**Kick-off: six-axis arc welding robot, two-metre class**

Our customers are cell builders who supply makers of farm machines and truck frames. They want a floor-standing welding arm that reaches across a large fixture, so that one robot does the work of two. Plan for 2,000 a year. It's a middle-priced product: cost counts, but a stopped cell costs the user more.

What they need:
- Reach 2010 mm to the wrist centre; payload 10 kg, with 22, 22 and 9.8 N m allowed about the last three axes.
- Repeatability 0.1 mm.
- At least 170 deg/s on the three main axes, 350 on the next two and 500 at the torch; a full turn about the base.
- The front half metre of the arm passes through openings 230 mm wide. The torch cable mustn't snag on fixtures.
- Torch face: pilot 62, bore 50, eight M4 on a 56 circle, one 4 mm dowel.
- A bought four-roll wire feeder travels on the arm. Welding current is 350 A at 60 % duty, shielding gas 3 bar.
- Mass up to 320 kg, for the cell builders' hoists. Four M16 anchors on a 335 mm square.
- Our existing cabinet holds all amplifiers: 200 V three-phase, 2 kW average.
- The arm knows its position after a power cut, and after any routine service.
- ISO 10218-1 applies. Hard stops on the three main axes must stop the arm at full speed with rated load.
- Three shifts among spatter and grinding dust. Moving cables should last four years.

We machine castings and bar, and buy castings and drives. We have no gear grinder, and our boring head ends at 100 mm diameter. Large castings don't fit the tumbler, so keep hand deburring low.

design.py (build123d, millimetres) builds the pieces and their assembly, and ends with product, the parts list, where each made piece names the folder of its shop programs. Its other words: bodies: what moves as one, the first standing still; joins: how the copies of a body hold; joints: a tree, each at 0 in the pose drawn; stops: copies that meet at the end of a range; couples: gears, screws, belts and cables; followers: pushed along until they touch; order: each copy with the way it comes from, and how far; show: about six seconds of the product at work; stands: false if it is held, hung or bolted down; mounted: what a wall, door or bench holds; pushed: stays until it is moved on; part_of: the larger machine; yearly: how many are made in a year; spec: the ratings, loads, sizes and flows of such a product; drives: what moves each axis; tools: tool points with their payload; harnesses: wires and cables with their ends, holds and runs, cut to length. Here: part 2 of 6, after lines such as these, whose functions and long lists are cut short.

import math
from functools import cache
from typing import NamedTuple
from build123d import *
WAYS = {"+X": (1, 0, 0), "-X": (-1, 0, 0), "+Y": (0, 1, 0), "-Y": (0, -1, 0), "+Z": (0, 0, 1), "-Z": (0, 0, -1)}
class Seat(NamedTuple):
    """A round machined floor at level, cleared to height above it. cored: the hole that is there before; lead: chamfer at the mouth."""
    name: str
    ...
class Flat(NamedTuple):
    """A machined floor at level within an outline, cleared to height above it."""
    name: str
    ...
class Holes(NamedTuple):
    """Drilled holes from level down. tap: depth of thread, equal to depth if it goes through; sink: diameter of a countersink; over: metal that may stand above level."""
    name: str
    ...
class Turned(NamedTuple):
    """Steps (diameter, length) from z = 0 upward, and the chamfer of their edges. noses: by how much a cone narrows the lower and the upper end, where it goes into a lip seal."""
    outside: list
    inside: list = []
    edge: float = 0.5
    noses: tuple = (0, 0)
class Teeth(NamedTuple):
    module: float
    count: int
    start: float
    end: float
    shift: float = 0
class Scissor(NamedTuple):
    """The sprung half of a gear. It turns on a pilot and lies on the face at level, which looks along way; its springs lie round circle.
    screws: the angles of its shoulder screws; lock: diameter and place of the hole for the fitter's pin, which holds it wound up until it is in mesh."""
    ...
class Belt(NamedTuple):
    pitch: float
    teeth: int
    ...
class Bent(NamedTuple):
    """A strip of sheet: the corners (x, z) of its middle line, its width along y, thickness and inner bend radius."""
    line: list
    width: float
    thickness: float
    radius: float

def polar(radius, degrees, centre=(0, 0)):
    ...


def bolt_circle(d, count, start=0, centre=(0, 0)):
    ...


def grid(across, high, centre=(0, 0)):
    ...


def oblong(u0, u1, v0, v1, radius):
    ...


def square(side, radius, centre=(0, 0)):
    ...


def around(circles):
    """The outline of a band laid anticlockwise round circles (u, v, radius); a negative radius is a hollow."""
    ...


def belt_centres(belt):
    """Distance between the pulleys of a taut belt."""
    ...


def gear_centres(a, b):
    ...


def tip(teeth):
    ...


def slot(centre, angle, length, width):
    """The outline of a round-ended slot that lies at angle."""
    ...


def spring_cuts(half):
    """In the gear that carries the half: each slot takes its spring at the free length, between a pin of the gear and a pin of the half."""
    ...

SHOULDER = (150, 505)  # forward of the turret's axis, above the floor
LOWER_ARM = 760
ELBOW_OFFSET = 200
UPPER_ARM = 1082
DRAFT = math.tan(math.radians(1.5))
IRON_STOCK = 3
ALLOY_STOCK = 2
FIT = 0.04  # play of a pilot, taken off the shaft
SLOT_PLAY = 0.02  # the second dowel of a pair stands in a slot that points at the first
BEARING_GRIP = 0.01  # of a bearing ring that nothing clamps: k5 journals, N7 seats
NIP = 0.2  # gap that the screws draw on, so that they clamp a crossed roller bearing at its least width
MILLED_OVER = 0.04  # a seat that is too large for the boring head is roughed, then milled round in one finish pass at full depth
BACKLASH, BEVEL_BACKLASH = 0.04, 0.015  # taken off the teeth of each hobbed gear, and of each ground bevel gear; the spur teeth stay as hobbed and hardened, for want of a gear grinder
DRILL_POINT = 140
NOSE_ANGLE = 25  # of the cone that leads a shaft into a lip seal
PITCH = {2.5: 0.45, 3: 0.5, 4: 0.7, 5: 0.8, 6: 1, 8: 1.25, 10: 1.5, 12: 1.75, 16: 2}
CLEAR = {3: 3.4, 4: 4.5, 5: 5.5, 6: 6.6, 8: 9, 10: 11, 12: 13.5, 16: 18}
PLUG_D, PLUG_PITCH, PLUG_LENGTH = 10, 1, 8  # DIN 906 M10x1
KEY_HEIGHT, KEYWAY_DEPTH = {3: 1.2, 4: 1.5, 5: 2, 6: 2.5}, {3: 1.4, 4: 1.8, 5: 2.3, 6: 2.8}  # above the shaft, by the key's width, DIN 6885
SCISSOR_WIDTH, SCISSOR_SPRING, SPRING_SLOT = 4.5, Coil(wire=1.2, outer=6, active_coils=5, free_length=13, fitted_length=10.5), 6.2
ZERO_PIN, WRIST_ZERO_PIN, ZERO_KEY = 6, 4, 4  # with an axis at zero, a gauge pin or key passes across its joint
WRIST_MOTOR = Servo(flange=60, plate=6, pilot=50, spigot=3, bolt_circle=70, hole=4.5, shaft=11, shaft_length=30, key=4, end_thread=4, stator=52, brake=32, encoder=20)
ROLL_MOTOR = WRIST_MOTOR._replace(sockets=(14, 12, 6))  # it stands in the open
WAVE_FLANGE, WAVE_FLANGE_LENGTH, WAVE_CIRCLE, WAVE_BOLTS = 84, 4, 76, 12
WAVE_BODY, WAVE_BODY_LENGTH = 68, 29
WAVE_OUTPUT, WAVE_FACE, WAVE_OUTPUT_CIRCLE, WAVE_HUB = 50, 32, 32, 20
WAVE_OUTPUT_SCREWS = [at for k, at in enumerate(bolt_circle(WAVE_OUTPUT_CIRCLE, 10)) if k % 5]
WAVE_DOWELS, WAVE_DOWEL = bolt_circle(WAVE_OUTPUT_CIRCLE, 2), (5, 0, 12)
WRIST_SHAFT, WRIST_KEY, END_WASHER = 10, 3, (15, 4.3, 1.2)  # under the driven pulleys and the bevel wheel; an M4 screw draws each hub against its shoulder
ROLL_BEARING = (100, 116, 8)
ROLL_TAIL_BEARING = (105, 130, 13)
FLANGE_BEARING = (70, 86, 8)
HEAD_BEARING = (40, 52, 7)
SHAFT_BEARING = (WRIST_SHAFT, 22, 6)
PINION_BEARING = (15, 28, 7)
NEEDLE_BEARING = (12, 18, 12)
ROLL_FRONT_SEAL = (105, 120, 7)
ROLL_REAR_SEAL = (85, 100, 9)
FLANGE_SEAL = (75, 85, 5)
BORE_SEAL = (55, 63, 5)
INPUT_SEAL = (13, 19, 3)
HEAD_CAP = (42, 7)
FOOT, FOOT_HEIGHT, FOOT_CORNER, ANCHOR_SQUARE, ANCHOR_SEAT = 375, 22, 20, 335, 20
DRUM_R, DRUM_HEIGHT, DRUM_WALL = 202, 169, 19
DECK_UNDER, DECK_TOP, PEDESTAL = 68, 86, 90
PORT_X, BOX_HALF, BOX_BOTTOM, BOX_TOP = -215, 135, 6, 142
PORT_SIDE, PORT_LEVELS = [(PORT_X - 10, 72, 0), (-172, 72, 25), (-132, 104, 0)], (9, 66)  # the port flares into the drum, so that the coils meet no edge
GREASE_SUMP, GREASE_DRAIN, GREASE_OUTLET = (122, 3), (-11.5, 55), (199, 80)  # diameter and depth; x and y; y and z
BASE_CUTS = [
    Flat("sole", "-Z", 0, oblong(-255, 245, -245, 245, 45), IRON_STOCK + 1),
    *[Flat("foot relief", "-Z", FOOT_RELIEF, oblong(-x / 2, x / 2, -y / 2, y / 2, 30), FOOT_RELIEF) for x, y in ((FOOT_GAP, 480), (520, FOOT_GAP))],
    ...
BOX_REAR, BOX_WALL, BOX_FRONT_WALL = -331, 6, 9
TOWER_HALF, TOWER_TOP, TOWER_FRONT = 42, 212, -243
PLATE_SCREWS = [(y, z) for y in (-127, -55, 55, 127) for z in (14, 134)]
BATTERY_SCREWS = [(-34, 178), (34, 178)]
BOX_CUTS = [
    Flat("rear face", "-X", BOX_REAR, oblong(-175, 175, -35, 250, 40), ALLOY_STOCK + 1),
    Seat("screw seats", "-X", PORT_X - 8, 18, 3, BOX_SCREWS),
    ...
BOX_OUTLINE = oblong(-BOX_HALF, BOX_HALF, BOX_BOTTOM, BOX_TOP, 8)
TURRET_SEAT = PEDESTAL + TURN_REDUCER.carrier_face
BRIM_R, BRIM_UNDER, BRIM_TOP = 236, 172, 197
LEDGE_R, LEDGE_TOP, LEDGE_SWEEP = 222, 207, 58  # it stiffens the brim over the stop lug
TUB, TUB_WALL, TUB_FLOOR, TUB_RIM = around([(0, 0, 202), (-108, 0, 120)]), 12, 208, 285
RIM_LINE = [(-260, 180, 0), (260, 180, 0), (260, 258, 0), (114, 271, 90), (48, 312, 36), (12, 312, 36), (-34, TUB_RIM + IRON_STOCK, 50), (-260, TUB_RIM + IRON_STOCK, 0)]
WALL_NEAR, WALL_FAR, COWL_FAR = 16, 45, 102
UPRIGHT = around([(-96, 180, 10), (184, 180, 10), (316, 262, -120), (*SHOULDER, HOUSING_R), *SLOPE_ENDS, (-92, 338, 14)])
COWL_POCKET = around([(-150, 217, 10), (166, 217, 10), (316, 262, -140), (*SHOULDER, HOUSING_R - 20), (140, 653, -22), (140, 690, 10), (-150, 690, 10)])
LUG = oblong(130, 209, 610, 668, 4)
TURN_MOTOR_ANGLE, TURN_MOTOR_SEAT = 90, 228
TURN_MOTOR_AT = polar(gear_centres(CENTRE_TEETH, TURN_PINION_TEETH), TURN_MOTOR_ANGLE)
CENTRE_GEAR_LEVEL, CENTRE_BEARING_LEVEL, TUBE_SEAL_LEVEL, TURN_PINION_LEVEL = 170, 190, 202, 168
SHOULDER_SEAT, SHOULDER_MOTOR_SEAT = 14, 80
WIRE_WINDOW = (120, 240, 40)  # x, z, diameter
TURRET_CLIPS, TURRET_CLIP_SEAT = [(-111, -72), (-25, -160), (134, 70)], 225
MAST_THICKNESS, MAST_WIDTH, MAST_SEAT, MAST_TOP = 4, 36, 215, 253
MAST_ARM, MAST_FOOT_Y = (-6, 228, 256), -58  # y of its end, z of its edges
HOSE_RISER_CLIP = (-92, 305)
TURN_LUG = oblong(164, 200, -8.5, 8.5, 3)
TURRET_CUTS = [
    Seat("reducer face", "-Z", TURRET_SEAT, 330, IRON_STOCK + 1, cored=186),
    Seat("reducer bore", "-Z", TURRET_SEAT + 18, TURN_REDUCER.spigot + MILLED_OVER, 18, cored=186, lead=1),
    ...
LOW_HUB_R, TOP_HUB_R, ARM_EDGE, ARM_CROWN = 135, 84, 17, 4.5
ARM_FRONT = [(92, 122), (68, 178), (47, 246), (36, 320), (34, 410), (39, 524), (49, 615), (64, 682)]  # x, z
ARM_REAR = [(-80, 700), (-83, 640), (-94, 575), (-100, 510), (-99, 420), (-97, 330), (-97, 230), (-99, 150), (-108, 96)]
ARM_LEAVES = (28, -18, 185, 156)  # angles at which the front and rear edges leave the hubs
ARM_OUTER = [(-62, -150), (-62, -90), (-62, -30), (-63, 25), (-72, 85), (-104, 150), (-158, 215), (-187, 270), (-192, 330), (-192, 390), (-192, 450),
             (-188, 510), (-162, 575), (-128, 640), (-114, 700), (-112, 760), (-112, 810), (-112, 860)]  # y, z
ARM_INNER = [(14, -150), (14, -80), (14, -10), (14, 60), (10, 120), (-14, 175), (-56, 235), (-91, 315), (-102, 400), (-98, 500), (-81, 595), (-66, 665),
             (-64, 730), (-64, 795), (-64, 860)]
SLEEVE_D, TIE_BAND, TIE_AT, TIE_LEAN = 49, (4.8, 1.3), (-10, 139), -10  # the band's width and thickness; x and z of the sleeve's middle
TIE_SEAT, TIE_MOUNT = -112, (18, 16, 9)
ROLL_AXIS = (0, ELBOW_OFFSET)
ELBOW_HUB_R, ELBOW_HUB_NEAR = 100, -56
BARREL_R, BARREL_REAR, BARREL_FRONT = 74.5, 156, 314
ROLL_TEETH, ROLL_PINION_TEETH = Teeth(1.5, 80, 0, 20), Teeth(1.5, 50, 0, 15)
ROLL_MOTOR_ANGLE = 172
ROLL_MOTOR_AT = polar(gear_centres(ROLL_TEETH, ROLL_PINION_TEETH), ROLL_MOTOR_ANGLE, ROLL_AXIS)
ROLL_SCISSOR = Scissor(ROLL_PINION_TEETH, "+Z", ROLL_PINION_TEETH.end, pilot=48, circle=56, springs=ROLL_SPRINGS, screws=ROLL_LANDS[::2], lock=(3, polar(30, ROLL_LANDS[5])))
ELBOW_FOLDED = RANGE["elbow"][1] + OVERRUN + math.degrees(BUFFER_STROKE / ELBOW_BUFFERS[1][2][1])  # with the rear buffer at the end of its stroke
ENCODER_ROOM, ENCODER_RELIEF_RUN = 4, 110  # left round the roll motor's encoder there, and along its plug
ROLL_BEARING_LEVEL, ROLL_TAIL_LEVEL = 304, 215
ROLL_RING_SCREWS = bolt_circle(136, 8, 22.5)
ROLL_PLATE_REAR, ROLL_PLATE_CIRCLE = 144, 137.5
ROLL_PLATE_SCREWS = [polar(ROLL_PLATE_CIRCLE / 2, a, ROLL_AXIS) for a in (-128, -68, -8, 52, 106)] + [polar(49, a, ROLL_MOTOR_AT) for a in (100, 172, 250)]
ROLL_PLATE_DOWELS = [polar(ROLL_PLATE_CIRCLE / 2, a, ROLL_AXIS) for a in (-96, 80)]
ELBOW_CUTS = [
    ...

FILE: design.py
    Seat("bearing shoulder", "+X", ROLL_BEARING_LEVEL - 12, 111, 12, [ROLL_AXIS], cored=104),  # cut with the bearing's seat; the tail bearing's seat is centred on it
    Holes("ring screws", "+X", BARREL_FRONT, 4, 14, [(u, v + ELBOW_OFFSET) for u, v in ROLL_RING_SCREWS], tap=11),
    Holes("roll grease inlet", "+Y", BARREL_R, PLUG_D, 20, [(200, ELBOW_OFFSET)], tap=14, pitch=PLUG_PITCH),
    Holes("roll grease outlet", "+Y", BARREL_R, PLUG_D, 20, [(275, ELBOW_OFFSET)], tap=14, pitch=PLUG_PITCH),
    Flat("plug pad", "-X", -ELBOW_HUB_R, oblong(-30, 30, -30, 30, 10), ALLOY_STOCK + 1),
    Holes("elbow grease port", "-X", -ELBOW_HUB_R, PLUG_D, 46, [(2, 0)], tap=11, pitch=PLUG_PITCH),
]
ROLL_REDUCER_SEAT = BARREL_REAR - 2
ROLL_REDUCER_SCREWS = bolt_circle(WAVE_CIRCLE, WAVE_BOLTS, 0, ROLL_MOTOR_AT)
ROLL_MOTOR_SCREWS = bolt_circle(ROLL_MOTOR.bolt_circle, 4, 45, ROLL_MOTOR_AT)
SLEEVE_SCREWS = bolt_circle(102, 4, 45)
ROLL_PLATE_CUTS = [
    Flat("front face", "+X", BARREL_REAR, oblong(-190, 115, 85, 315, 40), ALLOY_STOCK + 1),
    Seat("reducer seat", "+X", ROLL_REDUCER_SEAT, WAVE_FLANGE, 2, [ROLL_MOTOR_AT], cored=42, lead=0.3),
    Seat("motor pilot", "+X", ROLL_PLATE_REAR - 0.5, ROLL_MOTOR.pilot, 10.5, [ROLL_MOTOR_AT], cored=42),
    Seat("sleeve bore", "+X", ROLL_PLATE_REAR - 0.5, ROLL_REAR_SEAL[0], 12.5, [ROLL_AXIS], cored=72),
    Holes("reducer screws", "+X", ROLL_REDUCER_SEAT, 3, 8.5, ROLL_REDUCER_SCREWS, tap=7),
    Holes("dowel", "+X", BARREL_REAR, 4, 9, ROLL_PLATE_DOWELS[:1], ream=True),
    Flat("dowel slot", "+X", BARREL_REAR - 9, slot(ROLL_PLATE_DOWELS[1], ROLL_MOTOR_ANGLE - 90, 5, 4 + SLOT_PLAY), 9),
    Flat("rear face", "-X", ROLL_PLATE_REAR, oblong(-190, 115, 85, 315, 40), ALLOY_STOCK + 1),
    Holes("plate screws", "-X", ROLL_PLATE_REAR, CLEAR[4], 13, ROLL_PLATE_SCREWS),
    Holes("motor screws", "-X", ROLL_PLATE_REAR, 4, 8.5, ROLL_MOTOR_SCREWS, tap=7.2),
    Holes("sleeve screws", "-X", ROLL_PLATE_REAR, 4, 10.4, [(u, v + ELBOW_OFFSET) for u, v in SLEEVE_SCREWS], tap=9),
]
ROLL_GEAR_LEVEL, ROLL_SCREW_SEAT, ROLL_SCREWS, ROLL_BORE = 188, 294, bolt_circle(89.5, 12, 15), 80
ROLL_GEAR = Turned([(tip(ROLL_TEETH), ROLL_TEETH.end), (111, 7), (ROLL_TAIL_BEARING[0] + BEARING_GRIP, 13), (104.6, 76), (ROLL_BEARING[0], 5 - NIP)],
                   [(ROLL_REAR_SEAL[1], ROLL_REAR_SEAL[2]), (98.6, 97), (ROLL_BORE, 15 - NIP)])
ROLL_GEAR_CUTS = [Holes("screw holes", "+Z", 121 - NIP, CLEAR[5], 16, ROLL_SCREWS)]
ROLL_PINION = Turned([(tip(ROLL_PINION_TEETH), ROLL_PINION_TEETH.end), (ROLL_SCISSOR.pilot - FIT, SCISSOR_WIDTH)], [(WAVE_OUTPUT, 2), (14, 8), (42, 9.5)])
ROLL_PINION_CUTS = [Holes("screw holes", "+Z", 10, CLEAR[5], 9, WAVE_OUTPUT_SCREWS), Holes("dowels", "+Z", 10, WAVE_DOWEL[0], 9.5, WAVE_DOWELS, ream=True), *spring_cuts(ROLL_SCISSOR),
                    Holes("lock pin", "+Z", ROLL_SCISSOR.level, ROLL_SCISSOR.lock[0], 8, [ROLL_SCISSOR.lock[1]], ream=True)]
ROLL_FLANGE = Turned([(ROLL_BEARING[0], 3), (ROLL_FRONT_SEAL[0], 20)], [(ROLL_BORE, 23)])
ROLL_FLANGE_CUTS = [Holes("screw holes", "-Z", 0, CLEAR[5], 23.5, ROLL_SCREWS)]
ROLL_RING = Turned([(ROLL_BEARING[1] - 0.1, 2 + NIP), (2 * BARREL_R, 13 - NIP)], [(111, 7), (ROLL_FRONT_SEAL[1], 8)])
ROLL_ZERO = slot((-BARREL_R - 1, 0), 0, 12, ZERO_KEY)
ROLL_RING_CUTS = [Seat("screw seats", "+Z", 10, 8, 5, ROLL_RING_SCREWS), Holes("screw holes", "+Z", 10, CLEAR[4], 9, ROLL_RING_SCREWS), Flat("zero notch", "+Z", 9, ROLL_ZERO, 6)]
SLEEVE_REAR = 120
GUARD_D, GUARD_WALL, GUARD_REAR, GUARD_FRONT = 76, 1.5, 138, 358  # a standing tube that keeps the wrist leads off the turning metal
ROLL_SLEEVE = Turned([(112, ROLL_PLATE_REAR - SLEEVE_REAR), (ROLL_REAR_SEAL[0] - FIT, 58)], [(92, 20), (GUARD_D + 0.2, 62)], 1, noses=(0, 5))
ROLL_SLEEVE_CUTS = [Holes("screw holes", "-Z", 0, CLEAR[4], 27, SLEEVE_SCREWS)]
REAR_CAP_D, REAR_CAP_THICKNESS, REAR_GLAND, GLAND_THREAD = 112, 4, (0, 36.5), 12
REAR_CAP_CUTS = [Holes("gland", "+Z", REAR_CAP_THICKNESS, GLAND_THREAD, REAR_CAP_THICKNESS, [REAR_GLAND], tap=REAR_CAP_THICKNESS, pitch=1.5)]
LINER_D, LINER_BORE, LINER_WALL, LINER_REAR, LINER_FRONT = 54, 54.6, 2, 106, 722
# The feeder is at welding potential. Two bushes and a shield insulate it from its earthed bracket: the shield passes under and beside it, roofs the bracket's edge and overhangs both ends by 12
FEEDER_SIDE, INSULATOR_THICKNESS = -20, 2
FEEDER_BRACKET_X, FEEDER_BRACKET_LENGTH, INSULATOR_OVERHANG = -53, 166, 12
INSULATOR = Bent([(FEEDER_SIDE - 20, 153), (FEEDER_SIDE - 1, 153), (FEEDER_SIDE - 1, 125), (44, 125)], FEEDER_BRACKET_LENGTH + 2 * INSULATOR_OVERHANG, INSULATOR_THICKNESS, 2)
FEEDER_BUSH, FEEDER_BUSH_HOLE = Turned([(10.6, 6.5), (18, 2)], [(8.2, 8.5)], 0.2), 11
BRACKET_FACE = FEEDER_SIDE - INSULATOR_THICKNESS - 5
FEEDER_BRACKET = Bent([(BRACKET_FACE + 2.5, 38), (BRACKET_FACE + 2.5, 2.5), (46, 2.5)], FEEDER_BRACKET_LENGTH, 5, 5)
FEEDER_SCREWS = [(-122, 138), (-72, 138)]
FEEDER_MIDDLE, FEEDER_REAR, FEEDER_TEETH = -72, -144, Teeth(1.5, 20, 0, 5)
FEEDER_ROLLS, FEEDER_PINION = grid(46, 30.5, (FEEDER_MIDDLE, ELBOW_OFFSET)), (FEEDER_MIDDLE, 164.5)
FEEDER_CAPS = [*FEEDER_ROLLS[:2], FEEDER_PINION]
FEEDER_FRAME = [(FEEDER_REAR, 208, 3), (FEEDER_REAR, 167, 4), (-138, 161, 2), (-138, 128, 4), (-30, 128, 6), (18, 168, 6), (18, 208, 0)]
FEEDER_POCKETS = [oblong(-139, -130, 170, 203, 3), oblong(-15, -3, 187, 203, 3), [(-9, 156, 2), (13, 174, 2), (13, 182, 2), (-9, 182, 2)]]
FEEDER_ARM_FACE, FEEDER_ARM_TOP = -17, 223
FEEDER_PIVOTS, FEEDER_KNOBS = [(FEEDER_MIDDLE + side * 7, 230) for side in (-1, 1)], [(FEEDER_MIDDLE + side * 63, -8) for side in (-1, 1)]
FEEDER_PINS = [(FEEDER_ARM_FACE, FEEDER_PIVOTS + FEEDER_ROLLS[2:]), (FEEDER_SIDE + 5, [(-122, 199), (-121, 174), (-106, 161), (-22, 200), (-38, 160)])]  # seat, places
FEEDER_AXLE = [(8, 5, 15), (11, 15, 18)]  # diameter, y0, y1
FEEDER_MOTOR_AT, GAS_VALVE_AT = (-64, 180), (-2, 140)
FEEDER_MOTOR_SCREWS = bolt_circle(112, 2, 0, FEEDER_MOTOR_AT)
FEEDER_TERMINAL, FEEDER_CLIP = (36, -42, 190), (-20, 163)
GAS_OUTLET, GAS_PORT = (-170, 14, 131), (48, 17, ELBOW_OFFSET)  # on the valve and on the torch block

# ---------------------------------------------------------------- upper arm
TUBE_REAR, TUBE_FRONT, TUBE_WALL, TUBE_FLANGE_LENGTH = 329, 672, 6, 12
TUBE_ROWS = [(TUBE_REAR - 5, 73, 73, 73, 2), (346, 72.5, 72.5, 73.5, 2.05), (368, 69, 68, 74, 2.2), (396, 60, 57, 74, 2.6), (432, 52, 48.5, 74, 3), (480, 51, 47.5, 74, 3.2),
             (540, 51, 47.5, 74.5, 3.2), (600, 51, 47.5, 75, 3.2), (TUBE_FRONT - 4, 55, 45, 75, 3.2)]  # x, half width, depth, height, fullness of the top
TUBE_FACET, TUBE_FACET_DEPTH = [(333, 77, 0), (418, 47, 160), (630, 47, 150), (TUBE_FRONT - 2, 52, 0)], 4  # each side is cut flat along this line: x, y, rounding
TUBE_KNOTS = [0, 0.38, 0.78, 1.18, 1.57, 1.95, 2.3, 2.6, 2.85, 3.07, 3.28, 3.5]
TUBE_FLANGE = [(-53, -47, 12), (0, -48.5, 400), (53, -47, 12), (53, 77, 12), (0, 78.5, 400), (-53, 77, 12)]
TUBE_SCREWS, TUBE_DOWELS = grid(88, 104, (0, 15)), [(-47, 15), (47, 15)]
TUBE_CUTS = [
    Seat("rear face", "-X", TUBE_REAR, 180, 2 * ALLOY_STOCK + 0.5, cored=64),
    Seat("flange seat", "-X", TUBE_REAR + 3, ROLL_FRONT_SEAL[0] + MILLED_OVER, 3, cored=64, lead=0.5),
    Seat("guard bore", "-X", GUARD_FRONT, ROLL_BORE, GUARD_FRONT - TUBE_REAR - 3, cored=64),  # cut with the seat, so that it runs true round the lead guard
    Holes("roll screws", "-X", TUBE_REAR + 3, 5, 17, ROLL_SCREWS, tap=14),
    Flat("zero notch", "-X", TUBE_REAR + 6, ROLL_ZERO, 6),
    Flat("front face", "+X", TUBE_FRONT, oblong(-90, 90, -85, 115, 30), 2 * ALLOY_STOCK + 0.5),
    Holes("forearm screws", "+X", TUBE_FRONT, CLEAR[6], 19, TUBE_SCREWS),
    Holes("dowels", "+X", TUBE_FRONT, 5, 9, TUBE_DOWELS, ream=True),
    *[Flat("screw seat", way, side * 37.5, oblong(640, TUBE_FRONT - TUBE_FLANGE_LENGTH, z0, z1, 3.5), 17) for way, side in (("+Y", 1), ("-Y", -1)) for z0, z1 in ((58, 86), (-56, -28))],
]
CHEEK = around([(UPPER_ARM, 0, 54), (1064, 92.5, -40), (830, -150, 251), (732, 84, 15), (738, 18, 21), (822, -135, -150)])
CHEEK_FACE, CHEEK_FLOOR, CHEEK_INNER, CHEEK_RIM = 89, 74, 68, 8.5  # the cast cheek stands 4 off the head's far ear
FORK_ROOT = 881
NECK_ROWS = [(TUBE_FRONT - 2 * ALLOY_STOCK, 53, 53, -47, 77, 12), (692, 54, 52, -50, 78, 16), (720, 70, 50, -66, 86, 28), (760, 86, 52, -80, 88, 30), (830, 87, 60, -80, 88, 30)]  # x, half widths, bottom, top, corners
NECK_SIDE = [(TUBE_FRONT - 3.5, -90, 0), (706, -90, 0), (778, 0, 70), (835, 24, 0), (835, 110, 0), (TUBE_FRONT - 3.5, 110, 0)]
TORCH_WAY, TORCH_WAY_START = [(-38, -50, 26), (38, -50, 26), (46, 25.5, 26), (-46, 25.5, 26)], 727
WRIST_MOTOR_HEIGHT, MOTOR_PLATE_SEAT, MOTOR_PLATE_THICKNESS, MOTOR_PLATE_BORE = 62, 69, 5, WRIST_MOTOR.pilot + 0.3
# At peak torque the bend belt pulls with 83 N of the 107 that it may, the twist belt with 141 of 180; both lie wholly below the covers' joint faces
BEND_BELT = Belt(pitch=5, teeth=150, driver=20, driven=20, back=1.17, land=0.57, groove=3.3, depth=2.2, width=6, level=85.5, form="HTD 5M")
TWIST_BELT = Belt(pitch=3, teeth=220, driver=24, driven=80, back=0.85, land=0.38, groove=2, depth=1.2, width=9, level=84.5, form="high-torque 3GT")
BEND_MOTOR_AT, TWIST_MOTOR_AT = [(UPPER_ARM - math.sqrt(belt_centres(b) ** 2 - WRIST_MOTOR_HEIGHT ** 2), WRIST_MOTOR_HEIGHT) for b in (BEND_BELT, TWIST_BELT)]
MOTOR_ROOM = oblong(727.5, 875, 30, 93.5, 10.5)  # milled in one set-up with the motor plates' seats
MOTOR_PLATE = [(731, 12, 8), (752, 12, 6), (798, 27, 10), (893, 27, 4), (893, 76, 4), (866, 92, 4), (731, 92, 4)]
MOTOR_PLATE_POCKET = [(727, 10, 9), (753, 10, 6), (800, 25, 10), (897, 25, 5.5), (897, 76, 5.5), (868, 93.8, 5.5), (727, 93.8, 5.5)]
MOTOR_PLATE_SCREWS, BELT_TAKE_UP = [(746, 21), (883, 38), (883, 68)], 4
MOTOR_SPACER, MOTOR_SPACER_THICKNESS = square(WRIST_MOTOR.flange, 6), 10
MOTOR_SPACER_CUTS = [Holes("screw holes", "+Z", MOTOR_SPACER_THICKNESS, CLEAR[4], MOTOR_SPACER_THICKNESS + 1, bolt_circle(WRIST_MOTOR.bolt_circle, 4, 45))]
WRIST_MOTOR_SEAT = MOTOR_PLATE_SEAT - MOTOR_SPACER_THICKNESS
WRIST_CLIP, WRIST_EARTH = [polar(WRIST_MOTOR.bolt_circle / 2, a, BEND_MOTOR_AT) for a in (225, -45)]  # free threads in the twist motor's plate
MOTOR_PLATE_CUTS = [Holes("motor screws", "+Z", MOTOR_PLATE_THICKNESS, 4, MOTOR_PLATE_THICKNESS, bolt_circle(WRIST_MOTOR.bolt_circle, 4, 45, at), tap=MOTOR_PLATE_THICKNESS)
                    for at in (BEND_MOTOR_AT, TWIST_MOTOR_AT)]
COVER_SCREWS = [(721.5, 76), (721.5, 30), (752, 5), (822, 19.5), (899, 3.2), (973, -19), (1039, -38.8), (906, 85.2), (957, 72.8), (1008, 60.4),
                *[polar(49.5, a, (UPPER_ARM, 0)) for a in (-75, 0, 85)]]
BEND_CASE_SCREWS = bolt_circle(WAVE_CIRCLE, WAVE_BOLTS, 0, (UPPER_ARM, 0))
TWIST_SLEEVE_CIRCLE, TWIST_SLEEVE_PILOT = 54, 44
TWIST_SLEEVE_SCREWS = bolt_circle(TWIST_SLEEVE_CIRCLE, 4, 45, (UPPER_ARM, 0))
BEND_BOSS_R, BEND_BOSS_END = 42, -47
BEND_ZERO = (WAVE_CIRCLE / 2, 180 / WAVE_BOLTS)  # radius, angle
TWIST_BELT_WAY = around([(UPPER_ARM, 0, 43), (1000, 22, 32)])  # milled where the belt spreads toward the cast rim
FOREARM_CUTS = [
    *[cut for way, side in (("-Y", -1), ("+Y", 1)) for cut in (
        Flat("cover face", way, side * CHEEK_FACE, oblong(680, 1175, -95, 140, 30), ALLOY_STOCK + 1),
        Flat("motor plate seat", way, side * MOTOR_PLATE_SEAT, MOTOR_PLATE_POCKET, CHEEK_FACE - MOTOR_PLATE_SEAT),
        Flat("motor room", way, -side * 0.5, MOTOR_ROOM, MOTOR_PLATE_SEAT + 0.5),
        Holes("plate screws", way, side * MOTOR_PLATE_SEAT, 4, 11, MOTOR_PLATE_SCREWS, tap=8.5),
        Holes("cover screws", way, side * CHEEK_FACE, 4, 12.5, COVER_SCREWS, tap=10),
        Seat("wrist seat", way, side * CHEEK_FLOOR, 86, ALLOY_STOCK + 3, [(UPPER_ARM, 0)]))],
    Seat("reducer bore", "-Y", BEND_BOSS_END + 1, WAVE_BODY, CHEEK_FLOOR + BEND_BOSS_END + 1, [(UPPER_ARM, 0)], cored=60, lead=0.5),
    Holes("reducer screws", "-Y", -CHEEK_FLOOR, 3, 12, BEND_CASE_SCREWS, tap=9.5),
    Holes("zero pin", "-Y", -CHEEK_FLOOR, WRIST_ZERO_PIN, CHEEK_FLOOR + BEND_BOSS_END + 2, [polar(*BEND_ZERO, (UPPER_ARM, 0))], ream=True),
    Flat("belt way", "+Y", CHEEK_FLOOR + 3, TWIST_BELT_WAY, CHEEK_FACE - CHEEK_FLOOR - 3),
    Seat("sleeve bore", "+Y", CHEEK_INNER - 1, TWIST_SLEEVE_PILOT, CHEEK_FLOOR - CHEEK_INNER + 1, [(UPPER_ARM, 0)], lead=0.5),
    Holes("sleeve screws", "+Y", CHEEK_FLOOR, 3, 9, TWIST_SLEEVE_SCREWS, tap=7.5),
    Flat("rear face", "-X", TUBE_FRONT, oblong(-90, 90, -85, 115, 30), 2 * ALLOY_STOCK),
    Seat("liner seat", "-X", LINER_FRONT, LINER_D + 0.2, 16, cored=46, lead=1),
    Seat("torch bore", "-X", TORCH_WAY_START + 1, LINER_D - 2 * LINER_WALL, 6, cored=46),
    Holes("tube screws", "-X", TUBE_FRONT, 6, 18, TUBE_SCREWS, tap=15),
    Holes("dowel", "-X", TUBE_FRONT, 5, 9, TUBE_DOWELS[:1], ream=True),
    Flat("dowel slot", "-X", TUBE_FRONT + 8, slot(TUBE_DOWELS[1], 0, 6, 5 + SLOT_PLAY), 8),
]
COVER_FACE, COVER_WALL, COVER_EDGE, COVER_SCREW_SEAT = CHEEK_FACE + 10.5, 4, 5, CHEEK_FACE + 4


def side_cover_cuts(side):
    inward = "-Y" if side > 0 else "+Y"
    return [Flat("joint face", inward, side * CHEEK_FACE, oblong(680, 1175, -95, 140, 30), ALLOY_STOCK + 1),
            Holes("screw holes", inward, side * CHEEK_FACE, CLEAR[4], 5, COVER_SCREWS)]


PULLEY_LEVEL, PULLEY_END, PULLEY_HUB, PULLEY_WINDOW = 79.5, 90.5, 20, 10
MOTOR_PULLEY_LEVEL = WRIST_MOTOR_SEAT + WRIST_MOTOR.spigot + 1
SHAFT_END = PULLEY_END - 0.5


def pulley_d(belt, count):
    return belt.pitch * count / math.pi - 2 * belt.land


def pulley_face(belt):
    return belt.width + 1


def pulley_hub(belt, driver):
    """The length up to the teeth, the whole length, the bore and the key."""
    level, bore, key = (MOTOR_PULLEY_LEVEL, WRIST_MOTOR.shaft, WRIST_MOTOR.key) if driver else (PULLEY_LEVEL, WRIST_SHAFT, WRIST_KEY)
    return belt.level - pulley_face(belt) / 2 - level, PULLEY_END - level, bore, key


def pulley_blank(belt, count, driver):
    """A driver has its flange on the hub's side and a driven pulley on the other, so that the two guide the belt."""
    d, flange, face, (hub, length, bore, _) = pulley_d(belt, count), round(pulley_d(belt, count) + 4), pulley_face(belt), pulley_hub(belt, driver)
    rest = length - hub - face
    steps = [(PULLEY_HUB, hub - 1), (flange, 1), (d, face), (END_WASHER[0] + 1, rest)] if driver else [(PULLEY_HUB, hub), (d, face), (flange, rest)]
    return Turned([step for step in steps if step[1]], [(bore, length)], 0.2)


TWIST_SLEEVE_LEVEL, INPUT_BEARINGS = 57, (62, 73)
# Both bevel gears are stock gears with hub and bore. The pinion is cross-pinned to the input shaft, and its bearing covers the pin; the shims set the mesh
# Between the two bearings a lip seal runs on the shaft's hardened collar, and keeps the gears' grease from the belt
SHIM, PINION_SHIM = (13, WRIST_SHAFT + 0.1, 0.5), (18, PINION_BEARING[0] + 0.1, 0.5)
PINION_SEAT, INPUT_SEAT = ((outside - BEARING_GRIP, width) for _, outside, width in (PINION_BEARING, SHAFT_BEARING))
INPUT_COLLAR = INPUT_BEARINGS[1] - INPUT_BEARINGS[0] - PINION_BEARING[2]
TWIST_SLEEVE = Turned([(HEAD_BEARING[0] - FIT / 2, 7), (TWIST_SLEEVE_PILOT - FIT, 10), (62, 3), (32, 2)],  # g6: the head's bearing floats on it
                      [(34, 5), PINION_SEAT, (24, 0.5), (INPUT_SEAL[1], INPUT_COLLAR - 0.5), INPUT_SEAT], 0.3)
TWIST_SLEEVE_CUTS = [Holes("screw holes", "+Z", 20, CLEAR[3], 4, bolt_circle(TWIST_SLEEVE_CIRCLE, 4, 45))]
BEVEL_MODULE, BEVEL_PINION_TEETH, BEVEL_WHEEL_TEETH, BEVEL_FACE = 1.25, 16, 24, 6
RING_TEETH, LAY_TEETH = Teeth(1, 76, 11.5, 19.5, -0.4), Teeth(1, 14, 44, 57, 0.4)
LAY_Y, LAY_START = gear_centres(RING_TEETH, LAY_TEETH), 8
BEVEL_PINION_TOE, BEVEL_PINION_BACK, BEVEL_PINION_END, BEVEL_PIN_AT = 10.5, 16, 24, 20.5  # from the apex
BEVEL_PINION_BORE, BEVEL_PIN = 8, (3, 0, 14)
BEVEL_WHEEL_TOE, BEVEL_WHEEL_BACK, BEVEL_WHEEL_HUB = 7.5, 13, 18
LAY_BEARING_LEVEL, NEEDLE_LEVEL = 23, 39
LAY_KEY, INPUT_KEY = (15.5, 12), (84.5, 10)  # middle and length
KEYSEAT_FLOOR = WRIST_SHAFT / 2 + KEY_HEIGHT[WRIST_KEY] - WRIST_KEY
LAY_SHAFT = Turned([(WRIST_SHAFT, 21), (NEEDLE_BEARING[0], 23), (tip(LAY_TEETH), 13)], edge=0.3)
LAY_SHAFT_CUTS = [Flat("keyseat", "+X", KEYSEAT_FLOOR, slot((0, LAY_KEY[0] - LAY_START), 90, LAY_KEY[1], WRIST_KEY), 2), Holes("end thread", "-Z", 0, 4, 12, tap=10)]
LAY_COLLAR = Turned([(SHAFT_BEARING[1] - BEARING_GRIP, 22)], [(NEEDLE_BEARING[1] - BEARING_GRIP, 22)], 0.3)
INPUT_START = LAY_Y + BEVEL_PINION_TOE + 0.5
INPUT_SHAFT = Turned([(BEVEL_PINION_BORE - BEARING_GRIP, LAY_Y + BEVEL_PINION_END - INPUT_START), (INPUT_SEAL[0], INPUT_COLLAR), (WRIST_SHAFT, SHAFT_END - INPUT_BEARINGS[1])], edge=0.3)
INPUT_SHAFT_CUTS = [Flat("keyseat", "+X", KEYSEAT_FLOOR, slot((0, INPUT_KEY[0] + 1 - INPUT_START), 90, INPUT_KEY[1] + 2, WRIST_KEY), 2),
                    Holes("cross pin", "+X", BEVEL_PINION_BORE / 2, BEVEL_PIN[0], BEVEL_PINION_BORE + 2, [(0, LAY_Y + BEVEL_PIN_AT - INPUT_START)], ream=True),
                    Holes("end thread", "+Z", SHAFT_END - INPUT_START, 4, 12, tap=10)]

# ---------------------------------------------------------------- wrist head
HEAD_R, HEAD_BACK, HEAD_FACE, HEAD_FLOOR, HEAD_ROOM, TORCH_BORE = 60, 45, 72, 51, 104, 50
EAR_INNER, NEAR_EAR_FACE, FAR_EAR_FACE, EAR_R = 26, -44, 64, 32
NEAR_EAR = around([(0, 0, EAR_R), (54, -33, 6), (54, 33, 6)])
FAR_EAR = around([(0, 0, EAR_R), (80, -29, 6), (80, 29, 6)])
HOLDER_SCREWS = bolt_circle(112, 8, 22.5)
HEAD_WASHER, HEAD_WASHER_SEAT = (41, 23, 1.5), -35.5  # one steel ring spreads the load of all eight screws
HEAD_DOWEL = (WAVE_DOWEL[0], 0, 10)  # pressed into the bare head; short enough to pass the fork's boss
KEEPER_SCREWS = [polar(14, a, (LAY_Y, 0)) for a in (-100, 100)]
THICK_WASHER = (9, 3.2, 1)  # DIN 7349 M3
BORE_SEAL_LEVEL = 47
NIPPLE_X = 58
HEAD_PORTS = [Holes("grease outlet", "-Z", -HEAD_R, 6, 9, [(NIPPLE_X, 0)], tap=9),
              *[Holes("bevel grease port", way, side * EAR_R, 6, 12, [(0, LAY_Y)], tap=12, over=0.5) for way, side in (("+Z", 1), ("-Z", -1))]]

HEAD_CUTS = [
    Seat("front face", "+X", HEAD_FACE, 150, ALLOY_STOCK + 1, cored=94),
    Seat("gear room", "+X", HEAD_FLOOR, HEAD_ROOM + MILLED_OVER / 2, HEAD_FACE - HEAD_FLOOR, cored=44, lead=0.5),
    Seat("seal seat", "+X", BORE_SEAL_LEVEL, BORE_SEAL[1], HEAD_FLOOR - BORE_SEAL_LEVEL, cored=44, lead=0.3),
    Seat("torch bore", "+X", HEAD_BACK - 1, BORE_SEAL[0] + 1, BORE_SEAL_LEVEL - HEAD_BACK + 1, cored=44),
    Seat("pinion room", "+X", HEAD_FLOOR, SHAFT_BEARING[1] + 1, HEAD_FACE - HEAD_FLOOR, [(LAY_Y, 0)]),
    Seat("shaft bore", "+X", LAY_BEARING_LEVEL, SHAFT_BEARING[1], HEAD_FLOOR - LAY_BEARING_LEVEL, [(LAY_Y, 0)], lead=0.3),
    Seat("hub relief", "+X", 16, BEVEL_WHEEL_HUB + 1.5, LAY_BEARING_LEVEL - 16, [(LAY_Y, 0)]),
    Holes("holder screws", "+X", HEAD_FACE, 4, 12, HOLDER_SCREWS, tap=9.5),
    Holes("keeper screws", "+X", HEAD_FLOOR, 3, 9, KEEPER_SCREWS, tap=7),
    Flat("near ear face", "-Y", NEAR_EAR_FACE, oblong(-50, HEAD_BACK - 1, -60, 60, 9), 6),
    Seat("output seat", "-Y", -CHEEK_FLOOR + WAVE_FACE, WAVE_OUTPUT, 2, lead=0.3),
    Holes("output screws", "-Y", -CHEEK_FLOOR + WAVE_FACE, CLEAR[5], 9, WAVE_OUTPUT_SCREWS),
    Holes("output dowels", "-Y", -CHEEK_FLOOR + WAVE_FACE, WAVE_DOWEL[0], 9, WAVE_DOWELS, ream=True),
    Holes("zero pin", "-Y", NEAR_EAR_FACE, WRIST_ZERO_PIN, 20, [polar(*BEND_ZERO)], ream=True),
    Flat("far ear face", "+Y", FAR_EAR_FACE, oblong(-65, 95, -70, 70, 30), 6),
    Seat("gear bore", "+Y", EAR_INNER - 0.5, HEAD_CAP[0], FAR_EAR_FACE - EAR_INNER + 0.5),
    Seat("bearing seat", "+Y", TWIST_SLEEVE_LEVEL, HEAD_BEARING[1] - BEARING_GRIP, HEAD_BEARING[2], cored=HEAD_CAP[0], lead=0.3),
    Seat("inner ring relief", "+Y", TWIST_SLEEVE_LEVEL - 1, 48, 1, cored=HEAD_CAP[0]),
    Seat("washer seat", "+Y", HEAD_WASHER_SEAT, HEAD_WASHER[0] + 0.5, 10),
    Seat("datum bore", "+Y", NEAR_EAR_FACE + 1, 22, HEAD_WASHER_SEAT - NEAR_EAR_FACE - 1),  # bored with the bearing's seat; the output's seat is centred on it
    Holes("grease port", "+Z", HEAD_R, 6, 9, [(NIPPLE_X, 0)], tap=9),
    Holes("way to the bevel wheel's screw", "-X", -EAR_R, PLUG_D, 12, [(LAY_Y, 0)], tap=12, pitch=PLUG_PITCH),
    *HEAD_PORTS,
]
FLANGE_BEARING_LEVEL = 74
BEARING_HOLDER = Turned([(HEAD_ROOM - FIT, 2), (2 * HEAD_R, 14), (100, 4)], [(FLANGE_BEARING[1], 12), (81, 3), (FLANGE_SEAL[1], 5)])
CLAMP_RING_SCREWS = bolt_circle(94, 8, 22.5)
BEARING_HOLDER_CUTS = [Holes("ring screws", "-Z", 0, 3, 9.5, CLAMP_RING_SCREWS, tap=7.5),
                       Seat("screw seats", "+Z", 10, 9, 6, HOLDER_SCREWS), Holes("screw holes", "+Z", 10, CLEAR[4], 9, HOLDER_SCREWS),
                       Flat("zero notch", "+Z", 13, slot((-55.5, 0), 0, 20, ZERO_KEY), 7)]
CLAMP_RING = Turned([(101, 4 - NIP), (FLANGE_BEARING[1] - 0.1, 4 + NIP)], [(81, 8)], 0.3)
CLAMP_RING_CUTS = [Holes("screw holes", "-Z", 0, CLEAR[3], 5, CLAMP_RING_SCREWS)]
RING_GEAR_LEVEL, RING_GEAR_SCREW_SEAT = 45.5, 17.5
RING_GEAR_SCREWS = [at for k, at in enumerate(bolt_circle(63, 12)) if k % 3][1:]  # between the springs; the lock pin takes the first place
RING_SCISSOR = Scissor(RING_TEETH, "-Z", RING_TEETH.start, pilot=BORE_SEAL[0], circle=61.5, springs=4, screws=(45, 135, 225, 315), lock=(2, polar(32.8, 30)))
RING_GEAR = Turned([(BORE_SEAL[0] - FIT, RING_TEETH.start), (tip(RING_TEETH), RING_TEETH.end - RING_TEETH.start), (72.4, 9), (FLANGE_BEARING[0], 3 - NIP)],
                   [(TORCH_BORE, 31.5 - NIP)], 0.3, noses=(3.7, 0))
RING_GEAR_CUTS = [Seat("screw seats", "-Z", RING_GEAR_SCREW_SEAT, 6, RING_GEAR_SCREW_SEAT - RING_TEETH.start, RING_GEAR_SCREWS),
                  Holes("screw holes", "+Z", 31.5 - NIP, CLEAR[3], 14.5, RING_GEAR_SCREWS), *spring_cuts(RING_SCISSOR),
                  Holes("lock pin", "+Z", 31.5 - NIP, RING_SCISSOR.lock[0], 21, [RING_SCISSOR.lock[1]], ream=True)]
TOOL_FLANGE_LENGTH, TOOL_PILOT_LENGTH = 23, 3
TOOL_FLANGE = Turned([(FLANGE_BEARING[0], 5), (FLANGE_SEAL[0], 9), (84, 6), (62, TOOL_PILOT_LENGTH)], [(TORCH_BORE, TOOL_FLANGE_LENGTH)], 0.3)
TOOL_FLANGE_CUTS = [
    Holes("gear screws", "-Z", 0, 3, 9.5, RING_GEAR_SCREWS, tap=7.5),
    Holes("torch screws", "+Z", TOOL_FLANGE_LENGTH, 4, 10.5, bolt_circle(56, 8), tap=8),
    Holes("torch dowel", "+Z", TOOL_FLANGE_LENGTH, 4, 7, [polar(28, 22.5)], ream=True),
    Holes("way for the lock pin", "-Z", 0, 2.2, 14, [RING_SCISSOR.lock[1]]),
    Holes("lock plug", "+Z", TOOL_FLANGE_LENGTH - TOOL_PILOT_LENGTH, 3, 7, [RING_SCISSOR.lock[1]], tap=5),
    Flat("zero notch", "+Z", 13.5, slot((-44, 0), 0, 8, ZERO_KEY), 6.5),
]


# ---------------------------------------------------------------- drawing aids
AXES = {"X": Axis.X, "Y": Axis.Y, "Z": Axis.Z}
STANDING = (Align.CENTER, Align.CENTER, Align.MIN)


def point(axis, level, u, v):
    return {"X": (level, u, v), "Y": (u, level, v), "Z": (u, v, level)}[axis[-1]]


def spot(way, level, at=(0, 0), turn=0):
    """The place whose z looks along way."""
    return Plane(point(way, level, *at), (0, 1, 0) if way[1] == "X" else (1, 0, 0), WAYS[way]).location * Rot(0, 0, turn)


def corner(before, here, after):
    """Start, middle and end of the arc that rounds a corner."""
    p = Vector(*here[:2])
    a, b = (Vector(*before[:2]) - p).normalized(), (Vector(*after[:2]) - p).normalized()
    half = math.acos(a.dot(b)) / 2
    ends = here[2] / math.tan(half)
    return [(q.X, q.Y) for q in (p + a * ends, p + (a + b).normalized() * here[2] * (1 / math.sin(half) - 1), p + b * ends)]


def rounded_corners(outline):
    return [corner(outline[k - 1], here, outline[(k + 1) % len(outline)]) for k, here in enumerate(outline)]


def inset(outline, by, least=1.5):
    """The outline moved inward; its round corners keep the least radius."""
    sense = math.copysign(1, sum(a[0] * b[1] - a[1] * b[0] for a, b in zip(outline, outline[1:] + outline[:1])))
    moved = []
    for k, (u, v, r) in enumerate(outline):
        a = (Vector(u, v) - Vector(*outline[k - 1][:2])).normalized()
        b = (Vector(*outline[(k + 1) % len(outline)][:2]) - Vector(u, v)).normalized()
        step = sense * by / (1 + a.dot(b))
        moved.append((u - (a.Y + b.Y) * step, v + (a.X + b.X) * step, r and max(r - by * math.copysign(1, sense * a.cross(b).Z), least)))
    return moved


def profile(axis, level, outline):
    """The sketch of an outline, square to an axis."""
    arcs = [[Vector(point(axis, level, *p)) for p in arc] for arc in rounded_corners(outline)]
    edges = []
    for arc, following in zip(arcs, arcs[1:] + arcs[:1]):
        if (arc[0] - arc[2]).length > 1e-5:
            edges.append(Edge.make_three_point_arc(*arc))
        if (arc[2] - following[0]).length > 1e-5:
            edges.append(Edge.make_line(arc[2], following[0]))
    return Face(Wire(edges))


def prism(axis, outline, start, end, mode=Mode.ADD):
    extrude(profile(axis, start, outline), end - start, dir=WAYS["+" + axis], mode=mode)


def drafted(axis, outline, start, end, parting=None, edge=0, slope=DRAFT):
    """A body that has its outline at the parting and narrows away from it; edge rounds the ends that lie off the parting."""
    parting = start if parting is None else parting
    levels = sorted({start, end} | ({parting} if min(start, end) < parting < max(start, end) else set()))
    with BuildPart(mode=Mode.PRIVATE) as body:
        loft([profile(axis, level, inset(outline, slope * abs(level - parting))) for level in levels], ruled=True)
        if edge:
            ends = [f for f in body.faces().filter_by(AXES[axis]) if abs(tuple(f.center())["XYZ".index(axis)] - parting) > 0.01]
            fillet([e for f in ends for e in f.edges()], edge)
    return body.part


def domed(axis, outline, start, end, top):
    """A body that rises from its outline in a quarter ellipse to a flat crown, which is top times as large."""
    u0, v0 = (sum(p[k] for p in outline) / len(outline) for k in (0, 1))
    rises = [(math.sin(a), 1 - 0.04 * math.sin(a) - (0.96 - top) * (1 - math.cos(a))) for a in map(math.radians, range(0, 89, 11))]
    return loft([profile(axis, start + (end - start) * rise, [(u0 + (u - u0) * size, v0 + (v - v0) * size, r * size) for u, v, r in outline]) for rise, size in rises], mode=Mode.PRIVATE)


def even(rows, count):
    """Rows at even steps of their first number, on curves that never overshoot the given rows."""
    rates = [[(v - u) / (b[0] - a[0]) for u, v in zip(a, b)] for a, b in zip(rows, rows[1:])]
    slopes = [rates[0], *([2 * p * q / (p + q) if p * q > 0 else 0 for p, q in zip(a, b)] for a, b in zip(rates, rates[1:])), rates[-1]]
    spread = []
    for step in range(count):
        x = rows[0][0] + (rows[-1][0] - rows[0][0]) * step / (count - 1)
        k = sum(row[0] <= x for row in rows[1:-1])
        span = rows[k + 1][0] - rows[k][0]
        t = (x - rows[k][0]) / span
        spread.append([a + (b - a) * t * t * (3 - 2 * t) + span * t * (1 - t) * ((1 - t) * p - t * q) for a, b, p, q in zip(rows[k], rows[k + 1], slopes[k], slopes[k + 1])])
    return spread


def revolved(axis, section, at=(0, 0), mode=Mode.ADD):
    """Revolves corners (radius, level, rounding) about a line along an axis."""
    place = spot("+" + axis, 0, at, 37)
    revolve(place * profile("Y", 0, [(*p, 0)[:3] for p in section]), Axis(place), mode=mode)


def rod(axis, d, start, end, at=(0, 0), mode=Mode.ADD, slope=0):
    """A round boss or hole that narrows from start to end by slope."""
    revolved(axis, [(0, start), (d / 2, start), (d / 2 - slope * abs(end - start), end), (0, end)], at, mode)


@cache
def hollow(skin, room):
    """A casting as it leaves the mould."""
    with BuildPart() as casting:
        add(skin)
        add(room, mode=Mode.SUBTRACT)
    return casting.part


def core_diameter(holes):
    return round(holes.d - (holes.pitch or PITCH[holes.d]) + 0.001, 1) if holes.tap else holes.d - 0.2 * holes.ream


def cutter_section(cut):
    """Half the section of what a seat or hole takes away, from its level."""
    r = cut.d / 2
    if isinstance(cut, Seat):
        mouth = [(r, cut.height - cut.lead), (r + cut.lead + 0.2, cut.height + 0.2)] if cut.lead else [(r, cut.height + 0.2)]
        return [(0, 0), (r, 0), *mouth, (0, cut.height + 0.2)]
    core, top = r if cut.tap == cut.depth else core_diameter(cut) / 2, cut.over + 0.2
    full = cut.tap or cut.depth - cut.ream
    step = [(core, -full), (r, -full)] if core < r else []
    mouth = [(r, r - cut.sink / 2), (cut.sink / 2 + top, top)] if cut.sink else [(r, top)]
    return [(0, -cut.depth - core / math.tan(math.radians(DRILL_POINT / 2))), (core, -cut.depth), *step, *mouth, (0, top)]


def machine(cuts):
    """Cuts the listed faces, seats and holes from the part that is being built."""
    for cut in cuts:
        if isinstance(cut, Flat):
            extrude(profile(cut.way[1], cut.level, cut.outline), cut.height, dir=WAYS[cut.way], mode=Mode.SUBTRACT)
        else:
            cutter = Solid.revolve(profile("Y", 0, [(r, z, 0) for r, z in cutter_section(cut)]), 360, Axis.Z)
            with Locations(*[spot(cut.way, cut.level, at, 11) for at in cut.at]):
                add(cutter, mode=Mode.SUBTRACT)


def stepped(steps, edge, outward, noses=(0, 0)):
    """Corners (radius, z) of a row of turned steps, with a chamfer on every edge that stands out."""
    corners, z = [], 0
    for k, (d, length) in enumerate(steps):
        r = d / 2
        for level, neighbour, along in ((z, k - 1, 1), (z + length, k + 1, -1)):
            proud = not 0 <= neighbour < len(steps) or outward * (d - steps[neighbour][0]) > 2.5 * edge
            corners += [(r - outward * edge, level), (r, level + along * edge)][::along] if proud else [(r, level)]
        z += length
    for end, along, nose in zip((0, -1), (1, -1), noses):
        if nose:
            r, level = steps[end][0] / 2, corners[end][1]
            corners[end], corners[end + along] = (r - nose / 2, level), (r, level + along * nose / 2 / math.tan(math.radians(NOSE_ANGLE)))
    return corners


def turn(shape):
    """Revolves a turned blank in the part that is being built."""
    outside = stepped(shape.outside, shape.edge, 1, shape.noses)
    inside = stepped(shape.inside, shape.edge, -1) if shape.inside else [(0, 0), (0, outside[-1][1])]
    revolved("Z", outside + inside[::-1])


def flank(module, count, backlash, shift=0):
    """Points (radius, half the tooth's angle) up a 20 degree involute flank."""
    pressure, pitch = math.radians(20), module * count / 2
    base, root, top = pitch * math.cos(pressure), pitch + module * (shift - 1.25), pitch + module * (shift + 1)
    half = (math.pi / 2 + 2 * shift * math.tan(pressure) - backlash / module) / count + math.tan(pressure) - pressure
    low = max(base, root)
    radii = [root] * (base > root) + [low, (low + top) / 2, top]
    rolls = [math.acos(min(base / r, 1)) for r in radii]
    return [(r, math.degrees(half - math.tan(a) + a)) for r, a in zip(radii, rolls)]


def hob(teeth):
    """Cuts involute tooth gaps in the part that is being built; a tooth stands on +x."""
    points = flank(teeth.module, teeth.count, BACKLASH, teeth.shift)
    step = 360 / teeth.count
    sides = [[polar(r, a) for r, a in points], [polar(r, step - a) for r, a in points]]
    with BuildSketch(Plane.XY.offset(teeth.start), mode=Mode.PRIVATE) as gap:
        with BuildLine():
            for side in sides:
                ThreePointArc(*side[-3:])
            Polyline(*sides[0][-3::-1], *sides[1][:-2])
            Polyline(sides[0][-1], polar(points[-1][0] + teeth.module, step / 2), sides[1][-1])
        make_face()
    with PolarLocations(0, teeth.count):
        add(Solid.extrude(gap.sketch.face(), (0, 0, teeth.end - teeth.start)), mode=Mode.SUBTRACT)


def fold(strip):
    """Extrudes a bent strip in the part that is being built."""
    line = [Vector(*p) for p in strip.line]
    runs = [(b - a).normalized() for a, b in zip(line, line[1:])]
    faces = []
    for side in (1, -1):
        face = []
        for p, a, b in zip(line, runs[:1] + runs, runs + runs[-1:]):
            step, bend = side * strip.thickness / 2 / (1 + a.dot(b)), side * a.cross(b).Z
            face.append((p.X - (a.Y + b.Y) * step, p.Y + (a.X + b.X) * step, 0 if abs(bend) < 1e-6 else strip.radius + strip.thickness * (bend < 0)))
        faces += face[::side]
    prism("Y", faces, -strip.width / 2, strip.width / 2)


def pierce(axis, d, places, start, end):
    for at in places:
        rod(axis, d, start, end, at, Mode.SUBTRACT)


def keyway(bore, key, start, end):
    """Cuts a DIN 6885 keyway on +x in the hub that is being built."""
    prism("Z", oblong(0, bore / 2 + KEYWAY_DEPTH[key], -key / 2, key / 2, 0), start, end, Mode.SUBTRACT)


# ---------------------------------------------------------------- castings and mouldings
@cache
def base_skin():
    sole, pedestal = -IRON_STOCK, PEDESTAL + 4 + IRON_STOCK
    top_r = DRUM_R - DRAFT * (DRUM_HEIGHT - sole)
    with BuildPart() as skin:
        revolved("Z", [(0, sole), (DRUM_R, sole), (top_r, DRUM_HEIGHT, 3), (0, DRUM_HEIGHT)])
        add(drafted("Z", square(FOOT, FOOT_CORNER), sole, FOOT_HEIGHT, edge=3))
        add(drafted("Z", oblong(PORT_X - IRON_STOCK - 2.5, -100, -BOX_HALF - 2, BOX_HALF + 2, 10), sole, BOX_TOP, edge=4))
        revolved("Z", [(0, PEDESTAL + IRON_STOCK), (86, PEDESTAL + IRON_STOCK, 2), (87, pedestal), (101, pedestal), (103, DECK_TOP, 4), (top_r - DRUM_WALL - 2, DECK_TOP, 8),
                       (top_r - DRUM_WALL + 1, DRUM_HEIGHT + 1), (0, DRUM_HEIGHT + 1)], mode=Mode.SUBTRACT)  # room for the reducer
        add(drafted("Z", oblong(-188, -152, -52, 52, 12), DECK_TOP - 2, DRUM_HEIGHT))  # boss for the stop rod
        add(drafted("Z", oblong(GREASE_DRAIN[0] - 14, GREASE_DRAIN[0] + 14, 96, 186, 3), DECK_TOP - 2, PEDESTAL + 2, edge=2))  # rib over the grease outlet
    return skin.part


@cache
def base_room():
    """The way for the cables, from the port under the deck to the axis."""
    sole, inner = -IRON_STOCK, DRUM_R - DRUM_WALL
    with BuildPart() as room:
        revolved("Z", [(0, sole - 1), (inner - 4, sole - 1), (inner - 7, DECK_UNDER + 2, 8), (90, DECK_UNDER + 2, 2), (87, DECK_UNDER - IRON_STOCK, 2), (27, DECK_UNDER - IRON_STOCK),
                       (26, PEDESTAL + 5), (0, PEDESTAL + 5)])
        prism("Z", [*[(x, -y, r) for x, y, r in PORT_SIDE], *PORT_SIDE[::-1]], *PORT_LEVELS)
    return room.part


def base_casting():
    return hollow(base_skin(), base_room())


def make_base():
    with BuildPart() as base:
        add(base_casting())
        machine(BASE_CUTS)
    return base.part


@cache
def connector_box_casting(cored=True):
    rear, front = BOX_REAR - ALLOY_STOCK, PORT_X + ALLOY_STOCK
    tower = oblong(-TOWER_HALF, TOWER_HALF, BOX_TOP - 40, TOWER_TOP, 8)
    slope = DRAFT * 0.7
    with BuildPart() as room:
        add(drafted("X", inset(BOX_OUTLINE, BOX_WALL), rear, PORT_X - BOX_FRONT_WALL, slope=slope))
        add(drafted("X", inset(tower, BOX_WALL), rear, TOWER_FRONT - BOX_WALL, slope=slope))
        for at in PLATE_SCREWS + BATTERY_SCREWS:
            rod("X", 15, front, rear, at, Mode.SUBTRACT, slope)
    with BuildPart() as box:
        add(drafted("X", BOX_OUTLINE, rear, front, slope=slope))
        add(drafted("X", tower, rear, TOWER_FRONT, edge=4, slope=slope))
        if cored:
            add(room.part, mode=Mode.SUBTRACT)
            add(drafted("X", oblong(-60, 60, 22, 70, 12), PORT_X - BOX_FRONT_WALL - 1, front + 1, slope=2 * DRAFT), mode=Mode.SUBTRACT)
    return box.part


def make_connector_box():
    with BuildPart() as box:
        add(connector_box_casting())
        machine(BOX_CUTS)
    return box.part


@cache
def turret_tub():
    """Brim, tub and hub."""
    under = TURRET_SEAT - IRON_STOCK
    with BuildPart() as tub:
        add(drafted("Z", TUB, BRIM_TOP - 5, 330, slope=DRAFT * 0.7))
        prism("Y", RIM_LINE, -250, 250, Mode.INTERSECT)
        add(drafted("Z", inset(TUB, TUB_WALL + 0.5), 331, TUB_FLOOR, edge=6, slope=DRAFT * 0.7), mode=Mode.SUBTRACT)
        revolved("Z", [(0, under), (127, under), (129, BRIM_TOP - 5, 8), (194, BRIM_TOP - 5, 8), (198, BRIM_UNDER), (BRIM_R, BRIM_UNDER), (BRIM_R - 1, BRIM_TOP - 3, 12),
                       (190, BRIM_TOP + 2), (0, BRIM_TOP + 2)])
        rod("Z", 80, BRIM_TOP, under, TURN_MOTOR_AT, slope=DRAFT)
        add(drafted("Z", square(131, 28, TURN_MOTOR_AT), BRIM_TOP, TURN_MOTOR_SEAT + IRON_STOCK))
        rod("Z", 104, BRIM_TOP, MAST_SEAT - 0.5, slope=8 * DRAFT)
        add(drafted("Z", oblong(2, 31, MAST_FOOT_Y - 21, MAST_FOOT_Y + 20, 5), BRIM_TOP, MAST_SEAT + IRON_STOCK))
        for at in TURRET_CLIPS:
            rod("Z", 24, BRIM_TOP, TURRET_CLIP_SEAT, at, slope=3 * DRAFT)
        add(drafted("Z", TURN_LUG, BRIM_TOP - 4, BRIM_UNDER))
        with Locations(Rot(0, 0, 239)):  # pad for the alignment label
            add(drafted("Z", oblong(192, 210, -16, 16, 5), BRIM_TOP - 4, 256, edge=2))
        with BuildPart():
            revolved("Z", [(196, BRIM_TOP - 6), (LEDGE_R + 1, BRIM_TOP - 6), (LEDGE_R, LEDGE_TOP, 3), (196, LEDGE_TOP)])
            add(drafted("Z", [(0, 0, 0), *[(*polar(340, a), 0) for a in (-LEDGE_SWEEP, 0, LEDGE_SWEEP)]], BRIM_TOP - 7, LEDGE_TOP + 1, slope=0.5), mode=Mode.INTERSECT)
    return tub.part


@cache
def turret_chamber():
    """The room for the turn gears, and the way for the cables above it."""
    under, ceiling = TURRET_SEAT - IRON_STOCK - 1, CENTRE_BEARING_LEVEL + 3
    with BuildPart() as room:
        revolved("Z", [(0, under), (96.5, under), (95, ceiling, 4), (62, ceiling, 2), (59, ceiling - 4), (34, ceiling - 4), (33, 280, 32), (0, 280)])
        rod("Z", 53, TURRET_SEAT + 11 + IRON_STOCK, TURN_MOTOR_SEAT + 10, TURN_MOTOR_AT)
    return room.part


@cache
def turret_upright():
    """The wall that carries the shoulder, with a cowl round the motor on its far side."""
    with BuildPart() as upright:
        prism("Y", UPRIGHT, WALL_NEAR, COWL_FAR)
        fillet(upright.faces().filter_by(Axis.Y).edges(), 9)
        add(drafted("Y", COWL_POCKET, COWL_FAR + 1, WALL_FAR, edge=6), mode=Mode.SUBTRACT)
        add(drafted("Y", LUG, WALL_NEAR + 3, WALL_FAR - 2, parting=30, edge=2))
        rod("Y", 234, WALL_NEAR + 1, SHOULDER_SEAT - IRON_STOCK, SHOULDER, slope=0.5)
        rod("Y", 20, WALL_NEAR + 8, SHOULDER_SEAT - IRON_STOCK, HOSE_RISER_CLIP, slope=0.1)
        prism("Y", square(136, 22, SHOULDER), WALL_FAR - 1, SHOULDER_MOTOR_SEAT + IRON_STOCK)
        revolved("Y", [(0, 0), (90, 0), (89, 31, 3), (50, 31, 4), (44, 58, 6), (27, 58), (27, 90), (0, 90)], SHOULDER, Mode.SUBTRACT)
        rod("Y", WIRE_WINDOW[2], 0, WALL_FAR + 3, WIRE_WINDOW[:2], Mode.SUBTRACT)
        split(bisect_by=Plane.XY.offset(BRIM_TOP - 2))
    return upright.part


@cache
def turret_casting():
    with BuildPart() as turret:
        add(turret_tub())
        add(turret_upright())
        add(turret_chamber(), mode=Mode.SUBTRACT)
    return turret.part


def make_turret():
    with BuildPart() as turret:
        add(turret_casting())
        machine(TURRET_CUTS)
    return turret.part


def lower_arm_half(side):
    """The arm's outline from the side, bowed and crowned across, with all edges rounded; it falls away from the parting at x = 0."""
    top = (0, LOWER_ARM)
    low_front, top_front, top_rear, low_rear = ARM_LEAVES
    with BuildPart() as half:
        with BuildSketch(Plane.XZ):
            with BuildLine():
                Spline(polar(LOW_HUB_R, low_front), *ARM_FRONT, polar(TOP_HUB_R, top_front, top), tangents=[polar(1, low_front + 90), polar(1, top_front + 90)])
                CenterArc(top, TOP_HUB_R, top_front, top_rear - top_front)
                Spline(polar(TOP_HUB_R, top_rear, top), *ARM_REAR, polar(LOW_HUB_R, low_rear), tangents=[polar(1, top_rear + 90), polar(1, low_rear + 90)])
                CenterArc((0, 0), LOW_HUB_R, low_rear, 360 + low_front - low_rear)
            make_face()
        extrude(amount=250, both=True)
        for x, crown in ((-150, ARM_CROWN), (0, 0), (150, ARM_CROWN)):
            fall = crown + side * x * DRAFT
            with BuildSketch(Plane.YZ.offset(x)):
                with BuildLine():
                    outer = Spline(*[(y + fall, z) for y, z in ARM_OUTER])
                    inner = Spline(*[(y - fall, z) for y, z in ARM_INNER])
                    Line(outer @ 0, inner @ 0)
                    Line(outer @ 1, inner @ 1)
                make_face()
        loft(mode=Mode.INTERSECT)
        fillet(half.faces().sort_by(SortBy.AREA)[-2:].edges(), ARM_EDGE)
        split(bisect_by=Plane.YZ, keep=Keep.TOP if side > 0 else Keep.BOTTOM)
    return half.part


def tie_pad():
    """The seat of the tie mount, at the lip of the lower mouth."""
    x, z = TIE_AT
    return drafted("X", oblong(TIE_SEAT - IRON_STOCK, -85, z - 11, z + 11, 2), x - 13, x + 13, parting=0, edge=1.5)


def encoder_relief():
    """A ramp in the arm's far rear edge, into which the roll motor's encoder swings while the rear buffer is squeezed."""
    (y, z), r = ROLL_MOTOR_AT, encoder_radius(ROLL_MOTOR) + ENCODER_ROOM
    tail = ROLL_PLATE_REAR - ROLL_MOTOR.stator - ROLL_MOTOR.brake - ROLL_MOTOR.encoder
    ramp = drafted("X", oblong(y - r, y + r, z - r, z + ENCODER_RELIEF_RUN, r - ENCODER_ROOM), tail + ROLL_MOTOR.encoder, tail - ENCODER_ROOM, edge=ENCODER_ROOM)
    return Pos(0, 0, LOWER_ARM) * Rot(0, -ELBOW_FOLDED, 0) * ramp
